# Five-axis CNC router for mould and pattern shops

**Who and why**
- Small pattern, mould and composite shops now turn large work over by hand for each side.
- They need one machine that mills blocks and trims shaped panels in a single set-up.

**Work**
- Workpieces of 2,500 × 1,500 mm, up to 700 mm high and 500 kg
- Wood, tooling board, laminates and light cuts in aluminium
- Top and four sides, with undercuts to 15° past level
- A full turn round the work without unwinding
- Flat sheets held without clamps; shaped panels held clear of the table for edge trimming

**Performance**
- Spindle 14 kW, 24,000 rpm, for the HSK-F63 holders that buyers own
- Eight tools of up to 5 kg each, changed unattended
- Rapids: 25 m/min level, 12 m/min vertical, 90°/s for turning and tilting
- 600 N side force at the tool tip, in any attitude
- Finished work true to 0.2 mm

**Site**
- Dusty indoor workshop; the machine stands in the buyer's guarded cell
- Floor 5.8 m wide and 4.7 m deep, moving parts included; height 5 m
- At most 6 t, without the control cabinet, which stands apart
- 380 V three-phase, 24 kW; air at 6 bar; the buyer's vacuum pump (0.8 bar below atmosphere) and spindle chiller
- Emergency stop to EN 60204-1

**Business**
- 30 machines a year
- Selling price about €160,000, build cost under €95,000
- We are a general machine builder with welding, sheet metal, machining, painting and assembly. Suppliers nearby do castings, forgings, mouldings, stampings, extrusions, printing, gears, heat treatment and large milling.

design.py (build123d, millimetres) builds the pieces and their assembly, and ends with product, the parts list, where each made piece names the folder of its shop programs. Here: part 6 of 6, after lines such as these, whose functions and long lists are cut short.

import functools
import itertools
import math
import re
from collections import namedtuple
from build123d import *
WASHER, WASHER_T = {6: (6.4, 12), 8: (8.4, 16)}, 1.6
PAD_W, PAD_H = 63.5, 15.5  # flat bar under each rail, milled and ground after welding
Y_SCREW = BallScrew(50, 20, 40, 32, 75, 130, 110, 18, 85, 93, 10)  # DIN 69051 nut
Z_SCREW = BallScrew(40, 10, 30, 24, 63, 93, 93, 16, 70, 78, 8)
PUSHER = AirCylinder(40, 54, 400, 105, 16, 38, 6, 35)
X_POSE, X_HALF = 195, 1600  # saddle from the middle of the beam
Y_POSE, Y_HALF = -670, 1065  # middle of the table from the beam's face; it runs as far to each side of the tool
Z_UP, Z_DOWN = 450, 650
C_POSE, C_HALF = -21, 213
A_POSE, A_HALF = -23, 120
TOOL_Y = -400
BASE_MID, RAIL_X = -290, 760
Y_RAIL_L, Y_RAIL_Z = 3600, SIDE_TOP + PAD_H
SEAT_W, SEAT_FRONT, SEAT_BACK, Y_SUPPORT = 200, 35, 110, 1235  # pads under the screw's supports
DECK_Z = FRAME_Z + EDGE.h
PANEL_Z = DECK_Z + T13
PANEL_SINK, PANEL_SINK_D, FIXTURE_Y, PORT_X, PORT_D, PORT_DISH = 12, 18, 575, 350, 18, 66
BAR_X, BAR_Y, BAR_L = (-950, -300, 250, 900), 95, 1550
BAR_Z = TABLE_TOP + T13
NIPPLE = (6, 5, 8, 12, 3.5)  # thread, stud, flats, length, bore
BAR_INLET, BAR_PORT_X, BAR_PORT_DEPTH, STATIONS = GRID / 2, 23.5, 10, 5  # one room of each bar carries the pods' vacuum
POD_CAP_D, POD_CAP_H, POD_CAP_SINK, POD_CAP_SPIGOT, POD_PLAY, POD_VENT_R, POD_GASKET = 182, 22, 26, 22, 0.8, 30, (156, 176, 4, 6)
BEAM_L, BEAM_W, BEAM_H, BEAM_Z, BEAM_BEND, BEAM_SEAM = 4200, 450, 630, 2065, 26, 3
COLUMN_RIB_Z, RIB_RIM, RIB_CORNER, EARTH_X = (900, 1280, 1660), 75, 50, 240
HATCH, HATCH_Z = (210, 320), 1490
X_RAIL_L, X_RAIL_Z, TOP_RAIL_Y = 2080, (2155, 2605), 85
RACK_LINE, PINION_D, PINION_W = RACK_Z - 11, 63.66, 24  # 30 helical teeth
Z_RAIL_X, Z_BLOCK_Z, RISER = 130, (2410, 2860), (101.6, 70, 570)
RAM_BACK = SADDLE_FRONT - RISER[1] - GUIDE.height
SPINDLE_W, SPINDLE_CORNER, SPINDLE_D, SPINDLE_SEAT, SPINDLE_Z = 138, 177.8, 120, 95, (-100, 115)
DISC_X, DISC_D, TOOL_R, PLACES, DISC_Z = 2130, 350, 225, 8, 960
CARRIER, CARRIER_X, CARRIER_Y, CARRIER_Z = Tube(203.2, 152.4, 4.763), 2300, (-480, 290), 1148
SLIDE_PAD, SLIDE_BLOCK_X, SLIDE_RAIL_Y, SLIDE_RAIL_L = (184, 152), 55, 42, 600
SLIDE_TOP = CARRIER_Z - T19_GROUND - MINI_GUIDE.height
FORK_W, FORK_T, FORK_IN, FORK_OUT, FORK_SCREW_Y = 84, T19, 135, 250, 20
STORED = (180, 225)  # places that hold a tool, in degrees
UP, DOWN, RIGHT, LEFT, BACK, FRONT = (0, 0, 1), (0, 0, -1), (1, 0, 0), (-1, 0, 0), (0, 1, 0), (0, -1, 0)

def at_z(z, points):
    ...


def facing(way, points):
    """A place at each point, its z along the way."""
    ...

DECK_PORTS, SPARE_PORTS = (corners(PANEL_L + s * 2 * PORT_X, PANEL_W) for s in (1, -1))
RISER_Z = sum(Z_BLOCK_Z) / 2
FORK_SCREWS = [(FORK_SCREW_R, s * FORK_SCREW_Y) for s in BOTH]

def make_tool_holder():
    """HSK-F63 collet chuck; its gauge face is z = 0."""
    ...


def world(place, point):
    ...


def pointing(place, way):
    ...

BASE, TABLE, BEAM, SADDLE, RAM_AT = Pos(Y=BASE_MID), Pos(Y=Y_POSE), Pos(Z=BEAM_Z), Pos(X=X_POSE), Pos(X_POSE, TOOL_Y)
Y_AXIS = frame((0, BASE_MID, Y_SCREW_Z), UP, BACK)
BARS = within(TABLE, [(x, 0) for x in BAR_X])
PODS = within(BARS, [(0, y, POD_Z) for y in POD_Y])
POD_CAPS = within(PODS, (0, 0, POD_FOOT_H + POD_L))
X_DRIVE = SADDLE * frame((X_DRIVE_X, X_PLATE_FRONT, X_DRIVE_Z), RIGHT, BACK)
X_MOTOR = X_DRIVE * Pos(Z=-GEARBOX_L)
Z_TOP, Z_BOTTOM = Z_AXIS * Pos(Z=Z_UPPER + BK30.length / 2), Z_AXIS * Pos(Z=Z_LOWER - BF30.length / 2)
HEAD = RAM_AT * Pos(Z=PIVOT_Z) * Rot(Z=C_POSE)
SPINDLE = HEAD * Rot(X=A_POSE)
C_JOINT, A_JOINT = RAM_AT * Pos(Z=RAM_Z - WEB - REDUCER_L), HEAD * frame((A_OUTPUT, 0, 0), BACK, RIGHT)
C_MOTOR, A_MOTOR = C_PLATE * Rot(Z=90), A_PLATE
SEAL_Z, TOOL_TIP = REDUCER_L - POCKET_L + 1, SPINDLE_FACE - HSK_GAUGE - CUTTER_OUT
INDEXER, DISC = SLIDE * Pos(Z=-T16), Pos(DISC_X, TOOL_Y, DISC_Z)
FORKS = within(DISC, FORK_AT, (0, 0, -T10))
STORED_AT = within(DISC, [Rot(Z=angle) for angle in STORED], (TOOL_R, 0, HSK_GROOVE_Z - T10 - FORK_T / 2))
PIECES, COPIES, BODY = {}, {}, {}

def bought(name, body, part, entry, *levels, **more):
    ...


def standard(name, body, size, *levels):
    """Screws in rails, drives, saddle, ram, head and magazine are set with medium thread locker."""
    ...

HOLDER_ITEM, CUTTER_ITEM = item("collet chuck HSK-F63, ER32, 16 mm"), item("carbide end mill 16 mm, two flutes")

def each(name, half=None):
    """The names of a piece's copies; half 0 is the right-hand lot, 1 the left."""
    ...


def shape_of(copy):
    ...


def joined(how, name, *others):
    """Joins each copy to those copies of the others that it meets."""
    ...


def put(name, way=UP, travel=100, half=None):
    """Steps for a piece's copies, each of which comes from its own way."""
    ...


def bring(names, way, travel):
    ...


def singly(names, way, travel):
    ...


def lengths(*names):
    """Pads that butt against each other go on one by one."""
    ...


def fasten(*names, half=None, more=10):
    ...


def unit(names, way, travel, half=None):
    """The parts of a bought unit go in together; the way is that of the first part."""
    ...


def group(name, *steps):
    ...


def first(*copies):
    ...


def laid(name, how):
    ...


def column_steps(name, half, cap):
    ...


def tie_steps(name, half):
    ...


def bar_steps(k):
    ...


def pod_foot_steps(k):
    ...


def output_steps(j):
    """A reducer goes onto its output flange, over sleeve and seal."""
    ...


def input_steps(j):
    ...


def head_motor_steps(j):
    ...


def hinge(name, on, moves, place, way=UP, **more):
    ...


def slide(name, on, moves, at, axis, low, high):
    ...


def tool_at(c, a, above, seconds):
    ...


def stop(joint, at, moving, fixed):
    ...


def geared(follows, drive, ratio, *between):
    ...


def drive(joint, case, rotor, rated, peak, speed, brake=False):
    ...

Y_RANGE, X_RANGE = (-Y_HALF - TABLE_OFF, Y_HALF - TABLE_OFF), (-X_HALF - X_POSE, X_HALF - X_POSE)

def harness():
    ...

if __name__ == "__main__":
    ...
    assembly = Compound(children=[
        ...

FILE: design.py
        *standard("Fork screw", "disc", "ISO4762 M6x30", FORKS, facing(DOWN, at_z(-FORK_T - WASHER_T, FORK_SCREWS))),  # Fork screw
        *bought("Stored holder", "disc", make_tool_holder(), HOLDER_ITEM, STORED_AT),  # Stored holder
    ])

    welds = [
        ("Foot", "Sole", "Side beam", "Front member", "Cross member", "Tray arm"), ("Side beam", "Side cap", "Y rail pad", "Base tie pad", "Base switch pad"),
        ("Support pad", "Front member", "Cross member"), ("Bellows track", "Front member", "Cross member"), ("Y motor plate", "Cross member"), ("Tray arm", "Right tray", "Left tray"),
        ("Table side", "Table front", "Table back", "Deck"), ("Rail bearer", "Table front", "Table back", "Runner", "Striker", "Deck"),
        ("Nut bearer", "Table front", "Table back", "Nut pad", "Bellows plate", "Deck"), ("Deck", "Table front", "Table back"), ("Striker", "Runner"),
        ("Striker web", "Striker", "Deck"), ("Datum pad", "Table front", "Deck"), ("Beam switch pad", "Right beam shell", "Left beam shell"),
        *[(wall, "Column shoe", "Column cap", "Left column cap", "Column rib") for wall in ("Column front", "Column back", "Column outer", "Column inner")],
        *[(wall, "Column front", "Column back") for wall in ("Column outer", "Column inner")], ("Column tie pad", "Column inner"), ("Tie", "Tie flange"),
        *[(f"{hand} beam {wall}", "Beam floor", "Beam foot", "Left beam foot", "Beam rib", "Beam end") for hand in ("Right", "Left") for wall in ("shell", "back")],
        ("Right beam shell", "Left beam shell", "Right beam back", "X rail pad", "X middle pad", "Rack pad"), ("Left beam shell", "Left beam back", "X rail pad", "X middle pad", "Rack pad"),
        ("Right beam back", "Left beam back"), ("Beam floor", "Beam foot", "Left beam foot", "Beam rib"), ("Beam end", "Beam foot", "Left beam foot"),
        ("Ram tube", "Ram back", "Ram cheek", "Ram lid", "Z motor plate"), ("Ram cheek", "Ram back", "Ram flange"), ("Upper ram back", "Ram tube", "Ram back", "Z motor plate"), ("Boom", "Boom gusset"),
        ("Magazine gusset", "Magazine plate", "Carrier"), ("Carrier", "Carrier cap", "Slide pad", "Pusher lug"),
    ]
    presses = [
        ("Y ball screw", "Y support bearing"), ("Z ball screw", "Z upper bearing", "Z lower bearing"),  # push fits, held by each unit's lock nut or circlip
        ("Pinion", "X gearbox output"), ("C seal", "C housing"), ("A seal", "Arm"),
        ("Beam dowel", "Column cap", "Left column cap"), ("Head dowel", "C housing"), ("Crown dowel", "Arm"), ("A dowel", "Spindle housing"),
        ("Zone stopper", "Table panel"), ("Fixture stopper", "Table panel"),
        ("Base bush", "Side beam"), ("Bearer bush", "Rail bearer"), ("Beam bush", "Right beam shell", "Left beam shell"), ("Ram bush", "Ram tube"),
        ("Wide bush", "Left beam back", "Magazine gusset", "Magazine plate"), ("C grip", "C sleeve"), ("A grip", "A sleeve"),
        ("Tool holder", "Spindle shaft", "Cutter"),  # the drawbar pulls the holder into its taper, and the holder's collet grips the cutter
    ]
    clamped = [("Y coupling", "Y ball screw", "Y rotor"), ("Z coupling", "Z ball screw", "Z rotor")]
    glued = [
        ("Bar plug", "Pod bar"), ("Pod gasket", "Pod cap"), ("Foot gasket", "Pod foot"), ("Ring buffer", "Z upper support", "Z lower support"),
        ("Pod tube", "Pod foot", "Pod cap"),  # flange sealant; the tie screw carries the load
        # The bellows' ends are held by hook-and-loop tape, and come off by hand
        ("Front rail bellows", "Bellows frame", "Striker"), ("Rear rail bellows", "Bellows frame", "Striker"),
        ("Front screw bellows", "Screw cover", "Bellows plate"), ("Rear screw bellows", "Y motor plate", "Bellows plate"),
    ]
    y_blocks, x_blocks, z_blocks = each("Y block"), each("X block"), each("Z block")

    order = [
        *first(*each("Levelling pad")),
        *group("base", first("Side beam-1"), bring(each("Foot", 0), DOWN, 100), bring(each("Front member") + each("Cross member"), DOWN, 300), bring(each("Foot", 1), LEFT, 100),
               bring(["Side beam-2"], UP, 100), put("Sole", DOWN), put("Side cap", FRONT), lengths("Y rail pad"), put("Base tie pad", RIGHT), put("Support pad"), put("Bellows track"), put("Y motor plate"),
               put("Base switch pad"), put("Tray arm", RIGHT, 300), put("Right tray"), put("Left tray"), fasten("Base lock nut", "Base levelling screw")),
        *bring(["@base"], UP, 100), *put("Base bush", travel=20),
        *column_steps("right column", 0, "Column cap"), *column_steps("left column", 1, "Left column cap"), *tie_steps("right tie", 0), *tie_steps("left tie", 1), *fasten("Tie screw", more=200), *fasten("Beam dowel"),
        *[{"put": [copy], "path": [[0, 0, HATCH_Z - COLUMN_RIB_Z[1]], [-150, 0, 0]]} for copy in each("Earth washer") + each("Earth lug")], *fasten("Earth screw"),
        *put("Y rail"), *fasten("Y rail screw"),
        *[step for k in range(3) for step in bring([y_blocks[2 - k], y_blocks[3 + k]], FRONT, Y_RAIL_L / 2 + 300)],
        *group("Y screw", unit(["Y ball screw", "Y ball nut"], UP, 10), put("Y nut housing", DOWN, Y_SUPPORT), fasten("Y nut screw"),
               *[unit(["Y support", "Y support bearing"], UP, 150, half) for half in (0, 1)], put("Y coupling")),
        *bring(["@Y screw"], UP, 200), *fasten("Y support screw"), *unit(["Y motor", "Y rotor"], DOWN, 100), *fasten("Y motor screw"), *fasten("Y clamp screw", more=30),
        *group("table", first("Deck-1"), put("Table front", DOWN), put("Table back", DOWN), put("Table side", DOWN, 150), put("Rail bearer", DOWN, 150), put("Nut bearer", DOWN, 150),
               put("Runner", DOWN), put("Nut pad", DOWN), put("Striker", DOWN), put("Striker web", DOWN, 300), put("Bellows plate", DOWN), put("Datum pad", FRONT),
               put("Bearer bush", travel=20), put("Hose tail", travel=150)),
        *bring(["@table"], UP, 300), *fasten("Y block screw", "Y housing screw", more=130),
        *put("Port ring", travel=20), *singly(each("Table panel"), UP, 50), *fasten("Panel washer", "Panel screw", more=15), *put("Zone stopper", travel=25), *put("Fixture stopper", travel=20),
        *put("Chain hanger", FRONT), *fasten("Hanger screw"),
        *group("beam", first("Beam floor-1"), bring(each("Beam foot") + each("Left beam foot"), UP, 50), put("Beam rib"), put("Right beam shell", FRONT, 500), put("Left beam shell", FRONT, 500),
               put("Right beam back", BACK), put("Left beam back", BACK), bring(["Beam end-1"], LEFT, 50), bring(["Beam end-2"], RIGHT, 50), lengths("X middle pad", "X rail pad", "Rack pad"),
               put("Beam switch pad")),
        *bring(["@beam"], UP, 100), *put("Beam bush", travel=20), *fasten("Beam screw", more=BEAM_H),
        *[step for rail in each("X rail") for step in bring([rail], pointing(shape_of(rail).location, UP), 50)], *fasten("X rail screw"), *put("Rack"), *fasten("Rack screw"),
        *bring(x_blocks[1::2], RIGHT, 2300), *bring(x_blocks[::2], RIGHT, 1800),
        *put("Top angle"), *fasten("Top block screw"),
        *put("Stop block"), *fasten("Stop screw"), *put("Buffer", travel=20), *put("Limit switch", travel=20), *fasten("Limit switch screw", more=30),
        *group("ram", first("Ram tube-1"), bring(["Ram cheek-1"], RIGHT, 100), bring(["Ram cheek-2"], LEFT, 100), put("Ram flange", DOWN), put("Ram lid"), put("Ram back", BACK), put("Upper ram back", BACK),
               put("Z motor plate", BACK, 200), put("Z rail"), fasten("Z rail screw"), bring(z_blocks[1::2], DOWN, 1050), bring(z_blocks[::2], DOWN, 600), fasten("Dog nut", "Dog"),
               group("Z screw", unit(["Z ball screw", "Z ball nut"], UP, 10), put("Z nut housing", DOWN, 650), fasten("Z nut screw"),
                     put("Ring buffer", DOWN, 150), unit(["Z upper support", "Z upper bearing"], UP, 150),
                     unit(["Z lower support", "Z lower bearing"], DOWN, 50), put("Z coupling")),
               bring(["@Z screw"], BACK, 150), fasten("Z support screw"), unit(["Z motor", "Z rotor"], DOWN, 300), fasten("Z motor screw", more=250), fasten("Z clamp screw", more=30),
               put("Ram bush", travel=20), put("Ram spacer", travel=20), put("Ram board", travel=20), fasten("Ram board screw"), put("Riser", BACK),
               group("saddle", first("Saddle-1"), put("Z switch"), fasten("Z switch screw", more=30), put("Saddle stop"), fasten("Saddle stop screw")),
               bring(["@saddle"], BACK, 150), fasten("Z block screw", "Z housing screw")),
        *bring(["@ram"], FRONT, 200), *fasten("X block screw"),
        *put("Right rod lug", RIGHT), *put("Left rod lug", LEFT), *fasten("Lug screw"),  # before the X drive, which would bar the left one's way
        *group("X drive", first("X motor plate-1"), unit(["X gearbox", "X gearbox output", "X gearbox input"], DOWN, 120), fasten("X gearbox screw"), put("Pinion", travel=40),
               unit(["X motor", "X rotor"], DOWN, 80), fasten("X motor screw")),
        *bring(["@X drive"], FRONT, 150), *fasten("X plate screw"),
        # Each belt is a closed loop that is laid over its pulleys before its motor plate is drawn tight
        *group("head",
               group("A output", output_steps("A"), put("Spindle plug", DOWN, 30)),
               first("Arm-1"), bring(["@A output"], pointing(HEAD, LEFT), 400), fasten("A reducer screw"), input_steps("A"),
               head_motor_steps("A"), bring(["@A drive"], pointing(HEAD, RIGHT), 150), laid("A belt", "wound"), fasten("A plate screw", "Crown dowel"),
               put("Belt guard"), fasten("Guard screw", more=60),
               group("C output", output_steps("C")), bring(["@C output"], UP, 50), fasten("Crown screw"), put("C housing", travel=150), fasten("C reducer screw", "Head dowel"),
               input_steps("C"), put("Motor post", DOWN), head_motor_steps("C"), bring(["@C drive"], UP, 100), laid("C belt", "wound"),
               fasten("C plate screw"), put("Arm hood", RIGHT), fasten("Hood screw", more=50)),
        *bring(["@head"], DOWN, 250), *fasten("Head screw"),
        *group("cradle", first("Spindle housing-1"), fasten("A dowel"), unit(["Spindle case", "Spindle stator", "Front bearings", "Rear bearings", "Spindle shaft", "Drawbar"], DOWN, 250),
               fasten("Spindle screw"), put("Spindle lid"), fasten("Spindle lid screw")),
        *bring(["@cradle"], pointing(HEAD, LEFT), 30), *fasten("A flange screw", more=SPINDLE_W), *put("Sensor box", FRONT), *fasten("Sensor box screw", more=60),
        *put("Ram cover", FRONT, 450), *put("Ram skirt", FRONT, 450), *fasten("Ram cover screw"),
        *put("Floating joint"), *fasten("Floating joint screw"),
        *put("Shelf", BACK, 300), *fasten("Shelf screw"), *unit(["Balance cylinder", "Balance rod"], DOWN, 850), *fasten("Balance cylinder screw"),
        *put("Oil pump"), *fasten("Oil pump screw"), *group("boom", first("Boom-1"), put("Boom gusset", DOWN)), *bring(["@boom"], UP, 100), *fasten("Boom screw"),
        *put("Plug box"), *fasten("Plug box screw"),
        *put("Trough"), *fasten("Trough screw"), *put("Air unit"), *put("Air tank"), *fasten("Air screw"), *put("Safety valve", travel=20), *put("Beam hatch", BACK), *fasten("Beam hatch screw"),
        *group("panel", first("Connector panel-1"), put("Socket"), put("Head socket"), put("Signal socket"), fasten("Socket screw"), put("Union"), put("Stop button"), put("Stop button nut"), put("Column spacer"),
               put("Column board"), fasten("Column board screw", "Panel earth screw"), put("Panel earth washer", travel=20), put("Panel earth lug", travel=20), fasten("Panel earth nut")),
        *bring(["@panel"], LEFT, 100), *fasten("Connector panel screw"),
        *group("magazine", first("Magazine plate-1"), put("Magazine gusset", RIGHT), put("Carrier", RIGHT, 250), bring(["Carrier cap-1"], FRONT, 50), bring(["Carrier cap-2"], BACK, 50),
               put("Slide pad", DOWN), put("Pusher lug", DOWN), put("Slide block", DOWN), fasten("Slide block screw"), unit(["Pusher", "Pusher rod"], DOWN, 100), fasten("Pusher screw"),
               put("Rod block", LEFT, 50), group("slide", first("Magazine slide-1"), put("Slide rail"), fasten("Slide rail screw")), bring(["@slide"], LEFT, 700),
               put("Slide end"), fasten("Slide end screw", "Rod block screw"), unit(["Indexer", "Indexer output"], DOWN, 300), fasten("Indexer screw"), put("Tool disc", DOWN), fasten("Disc screw"),
               put("Tool fork", DOWN), fasten("Fork washer", "Fork screw")),
        *bring(["@magazine"], RIGHT, 100), *fasten("Magazine screw"), *put("Wide bush", travel=20),
        *put("Vacuum valve"), *fasten("Vacuum valve screw"),
        *put("Bellows frame", FRONT), *put("End plate", FRONT), *fasten("End plate screw", "Bellows frame screw"), *put("Screw cover", FRONT, 350), *fasten("Screw cover screw"),
        *[step for where in ("Front rail", "Rear rail", "Front screw", "Rear screw") for step in laid(f"{where} bellows", "opened")],
        *[step for axis in "YXZ" for step in put(f"{axis} fixed link", travel=20) + put(f"{axis} moving link", travel=20)],
        *fasten("Y fixed link screw", "Y moving link screw", "Fixed link screw", "X moving link screw", "Z moving link screw", "Tray nut", "Hanger nut", "Boom nut"),
        *put("Y chain", FRONT), *put("X chain", RIGHT), *put("Z chain", RIGHT),
        *[step for k in range(len(BAR_X)) for step in bar_steps(k)], *fasten("Bar foot screw"),
        *[step for k in range(len(PODS)) for step in pod_foot_steps(k)], *put("Pod jaw", RIGHT, 60), *fasten("Jaw screw"),
        *put("Pod tube"), *put("Pod cap"), *fasten("Pod tie screw", more=40), *put("Pod gasket"), *put("Vent valve", travel=20),
        *put("Blank"),
        *group("tool", first("Tool holder-1"), put("Cutter", DOWN, 50)), *bring(["@tool"], pointing(SPINDLE, DOWN), 50), *put("Stored holder", RIGHT, 70),
    ]

    product = {
        "name": "DWD MA-1525 five-axis CNC router",
        "yearly": 30,
        "pieces": PIECES,
        "bodies": {body: [copy for name in BODY if BODY[name] == body for copy in each(name)] for body in dict.fromkeys(BODY.values())},
        "joins": [*[join for how, lots in (("weld", welds), ("press", presses), ("clamp", clamped), ("glue", glued)) for lot in lots for join in joined(how, *lot)],
                  *[[holder, f"Tool fork-{angle * PLACES // 360 + 1}", "snap"] for holder, angle in zip(each("Stored holder"), STORED)],
                  *[join for axis in "YXZ" for join in joined("snap", f"{axis} chain", f"{axis} fixed link", f"{axis} moving link")], *joined("rests", "Blank", "Table panel")],
        "joints": [
            slide("Y", "frame", "table", (RAIL_X, Y_POSE, Y_RAIL_Z), BACK, *Y_RANGE),
            slide("X", "frame", "saddle", (X_POSE, -PAD_H, X_RAIL_Z[1]), RIGHT, *X_RANGE),
            slide("Z", "saddle", "ram", (X_POSE + Z_RAIL_X, RAM_BACK, RISER_Z), UP, -Z_DOWN, Z_UP),
            hinge("C", "ram", "arm", C_JOINT, range=[-C_HALF - C_POSE, C_HALF - C_POSE]),
            hinge("A", "arm", "cradle", A_JOINT, range=[-A_HALF - A_POSE, A_HALF - A_POSE]),
            hinge("spindle", "cradle", "spindle", SPINDLE),
            slide("magazine", "frame", "slide", (CARRIER_X, TOOL_Y + SLIDE_RAIL_Y, SLIDE_TOP), LEFT, 0, PUSHER.stroke),
            hinge("disc", "slide", "disc", DISC),
            hinge("Y screw", "frame", "Y screw", Y_AXIS), hinge("Z screw", "ram", "Z screw", Z_TOP),
            hinge("X pinion", "saddle", "X pinion", X_DRIVE), hinge("X rotor", "saddle", "X rotor", X_MOTOR),
            hinge("C input", "ram", "C input", C_JOINT), hinge("C rotor", "ram", "C rotor", C_MOTOR, DOWN),
            hinge("A input", "arm", "A input", A_JOINT), hinge("A rotor", "arm", "A rotor", A_MOTOR),
        ],
        "stops": [
            stop("Y", Y_RANGE[0], "Striker-1", "Buffer-1"), stop("Y", Y_RANGE[1], "Striker-2", "Buffer-2"),
            stop("X", X_RANGE[0], "Saddle stop-1", "Buffer-5"), stop("X", X_RANGE[1], "Saddle stop-2", "Buffer-6"),
            stop("Z", Z_UP, "Ring buffer-1", "Z ball nut-1"), stop("Z", -Z_DOWN, "Ring buffer-2", "Z ball nut-1"),
            stop("magazine", 0, "Pusher rod-1", "Pusher-1"), stop("magazine", PUSHER.stroke, "Pusher rod-1", "Pusher-1"),
        ],
        "couples": [
            geared("Y screw", "Y", -360 / Y_SCREW.lead, "Y ball screw-1", "Y ball nut-1"),
            geared("Z screw", "Z", 360 / Z_SCREW.lead, "Z ball screw-1", "Z ball nut-1"),
            geared("X pinion", "X", round(-360 / (math.pi * PINION_D), 3), "Pinion-1", "Rack-1"),
            geared("X rotor", "X pinion", 10, "X gearbox input-1", "X gearbox output-1"),
            *[geared(f"{j} input", j, 101, f"{j} wave generator-1", f"{j} circular spline-1") for j in "CA"],
            *[{"follows": f"{j} rotor", "drive": f"{j} input", "between": [f"{j} motor pulley-1", f"{j} input pulley-1"], "belt": f"{j} belt-1"} for j in "CA"],
        ],
        "slings": [[copy, "frame", BODY[name]] for name in ("Front rail bellows", "Rear rail bellows", "Front screw bellows", "Rear screw bellows", "Y chain", "X chain", "Z chain") for copy in each(name)],
        "drives": [
            drive("Y", "Y motor", "Y rotor", 5200, 15000, 500), drive("X", "X motor", "X rotor", 3300, 8200, 500), drive("Z", "Z motor", "Z rotor", 6500, 16000, 250, True),
            drive("C", "C motor", "C rotor", 270, 560, 110, True), drive("A", "A motor", "A rotor", 270, 560, 110, True),
            drive("spindle", "Spindle stator", "Spindle shaft", 11, 13, 144000), drive("magazine", "Pusher", "Pusher rod", 630, 750, 300), drive("disc", "Indexer", "Indexer output", 55, 110, 180),
        ],
        "tools": [{"on": "Cutter-1", "at": world(SPINDLE, (0, 0, TOOL_TIP)), "payload_kg": 5}],
        "carries": [{"on": each("Table panel"), "newtons": 5000}],
        "order": order,
        "show": [
            tool_at(-120, -45, 120, 1.2),
            *[{**step, "move": {**step["move"], "spindle": 720 * k}, "steady": True} for k, c in enumerate(range(-120, 151, 45), 1) for step in [tool_at(c, -50, 14, 0.4)]],
            tool_at(150, 0, 300, 0.6),
            {"move": {"X": 1150, "Y": 900, "Z": 200, "C": -C_POSE, "magazine": PUSHER.stroke, "disc": 90}, "seconds": 1.4},
            {"move": dict.fromkeys(("X", "Y", "Z", "C", "A", "magazine", "disc"), 0), "seconds": 1.2},
        ],
        # Supply rails, all from the cabinet through the six sockets on the left column:
        #   380 V three-phase, 63 A: spindle inverter 14 kW, 30 A (4 x 6 mm2); Y drive 12 A, 28 A peak (4 x 4 mm2); X and Z drives 8.4 A, 20 A peak (4 x 2.5 mm2);
        #     C and A drives 2.6 A, 7.8 A peak (4 x 1 mm2); disc drive 1.4 A. Each has its breaker and a braking resistor in the cabinet, and guards its motor against overload.
        #   24 V, 10 A: brakes of Z, C and A (0.5 A each, a pair in the motor's lead, on the drive's brake relay); oil pump 1.3 A, air, dump and vacuum valves 0.1 A each (outputs);
        #     column board (limit switches of X, Y and Z, air pressure, oil level) and ram board (the spindle's tool, speed and heat sensors), 0.3 A each,
        #     the pusher's reed switches and the eight vacuum switches (in the valve blocks' leads), to the controller's inputs.
        #   5 V from each drive to its encoder, on a screened lead of its own. Every motor lead has an earth core; a 10 mm2 lead earths the frame at its own screw, and another the connector panel.
        #   Sockets: spindle (3 poles of 40 A); X and Y (6 of 40 A); Z (3 of 40 A, and its brake); C, A and disc (9 of 16 A, and two brakes); six encoders (36 poles); 24 V inputs and outputs (64 poles).
        #   The stop button's two contacts open the safety relay, for a stop of category 1 (EN 60204-1): the drives brake all axes at peak torque (Y in 32 mm) and the inverter the spindle (in 3 s);
        #     its delayed contacts then take the torque off, close the brakes and drop the main contactor. The dump valve vents the pusher at once; vacuum and balance air stay on.
        #     A limit switch, a vacuum switch of a zone or bar in use (under 0.5 bar), low air, or the flow switch of the spindle's chiller stops the machine in the same way.
        #   Air, 6 bar: union, service unit, then (behind a check valve) tank, 8 bar safety valve and balance cylinders; tool release and nose purge; behind the dump valve, the pusher.
        #   Water, 3 l/min: two unions to the spindle's jacket. Vacuum, from a pump that stands apart: two valve blocks, a hose to each of the four zones, a tube to each pod bar, a valve in each pod.
        "cables": harness(),
        "spec": {
            "grams": 5_120_000, "volts": 380, "watts": 24000,
            "flows": [  # vacuum, 0.8 bar under the air outside: through a bar to a pod, and to a zone
                {"of": "air", "bar": 0.8, "in": world(BARS[-1], (BAR_INLET, -FIXTURE_Y, BAR_Z - NIPPLE[3] / 2)), "out": world(POD_CAPS[-1], (POD_VENT_R, 0, POD_CAP_H / 2)), "bore": 3},
                {"of": "air", "bar": 0.8, "in": world(TABLE, (*DECK_PORTS[-1], DECK_Z - 20)), "out": world(TABLE, (*DECK_PORTS[-1], PANEL_Z + 5)), "bore": 16},
            ],
        },
    }
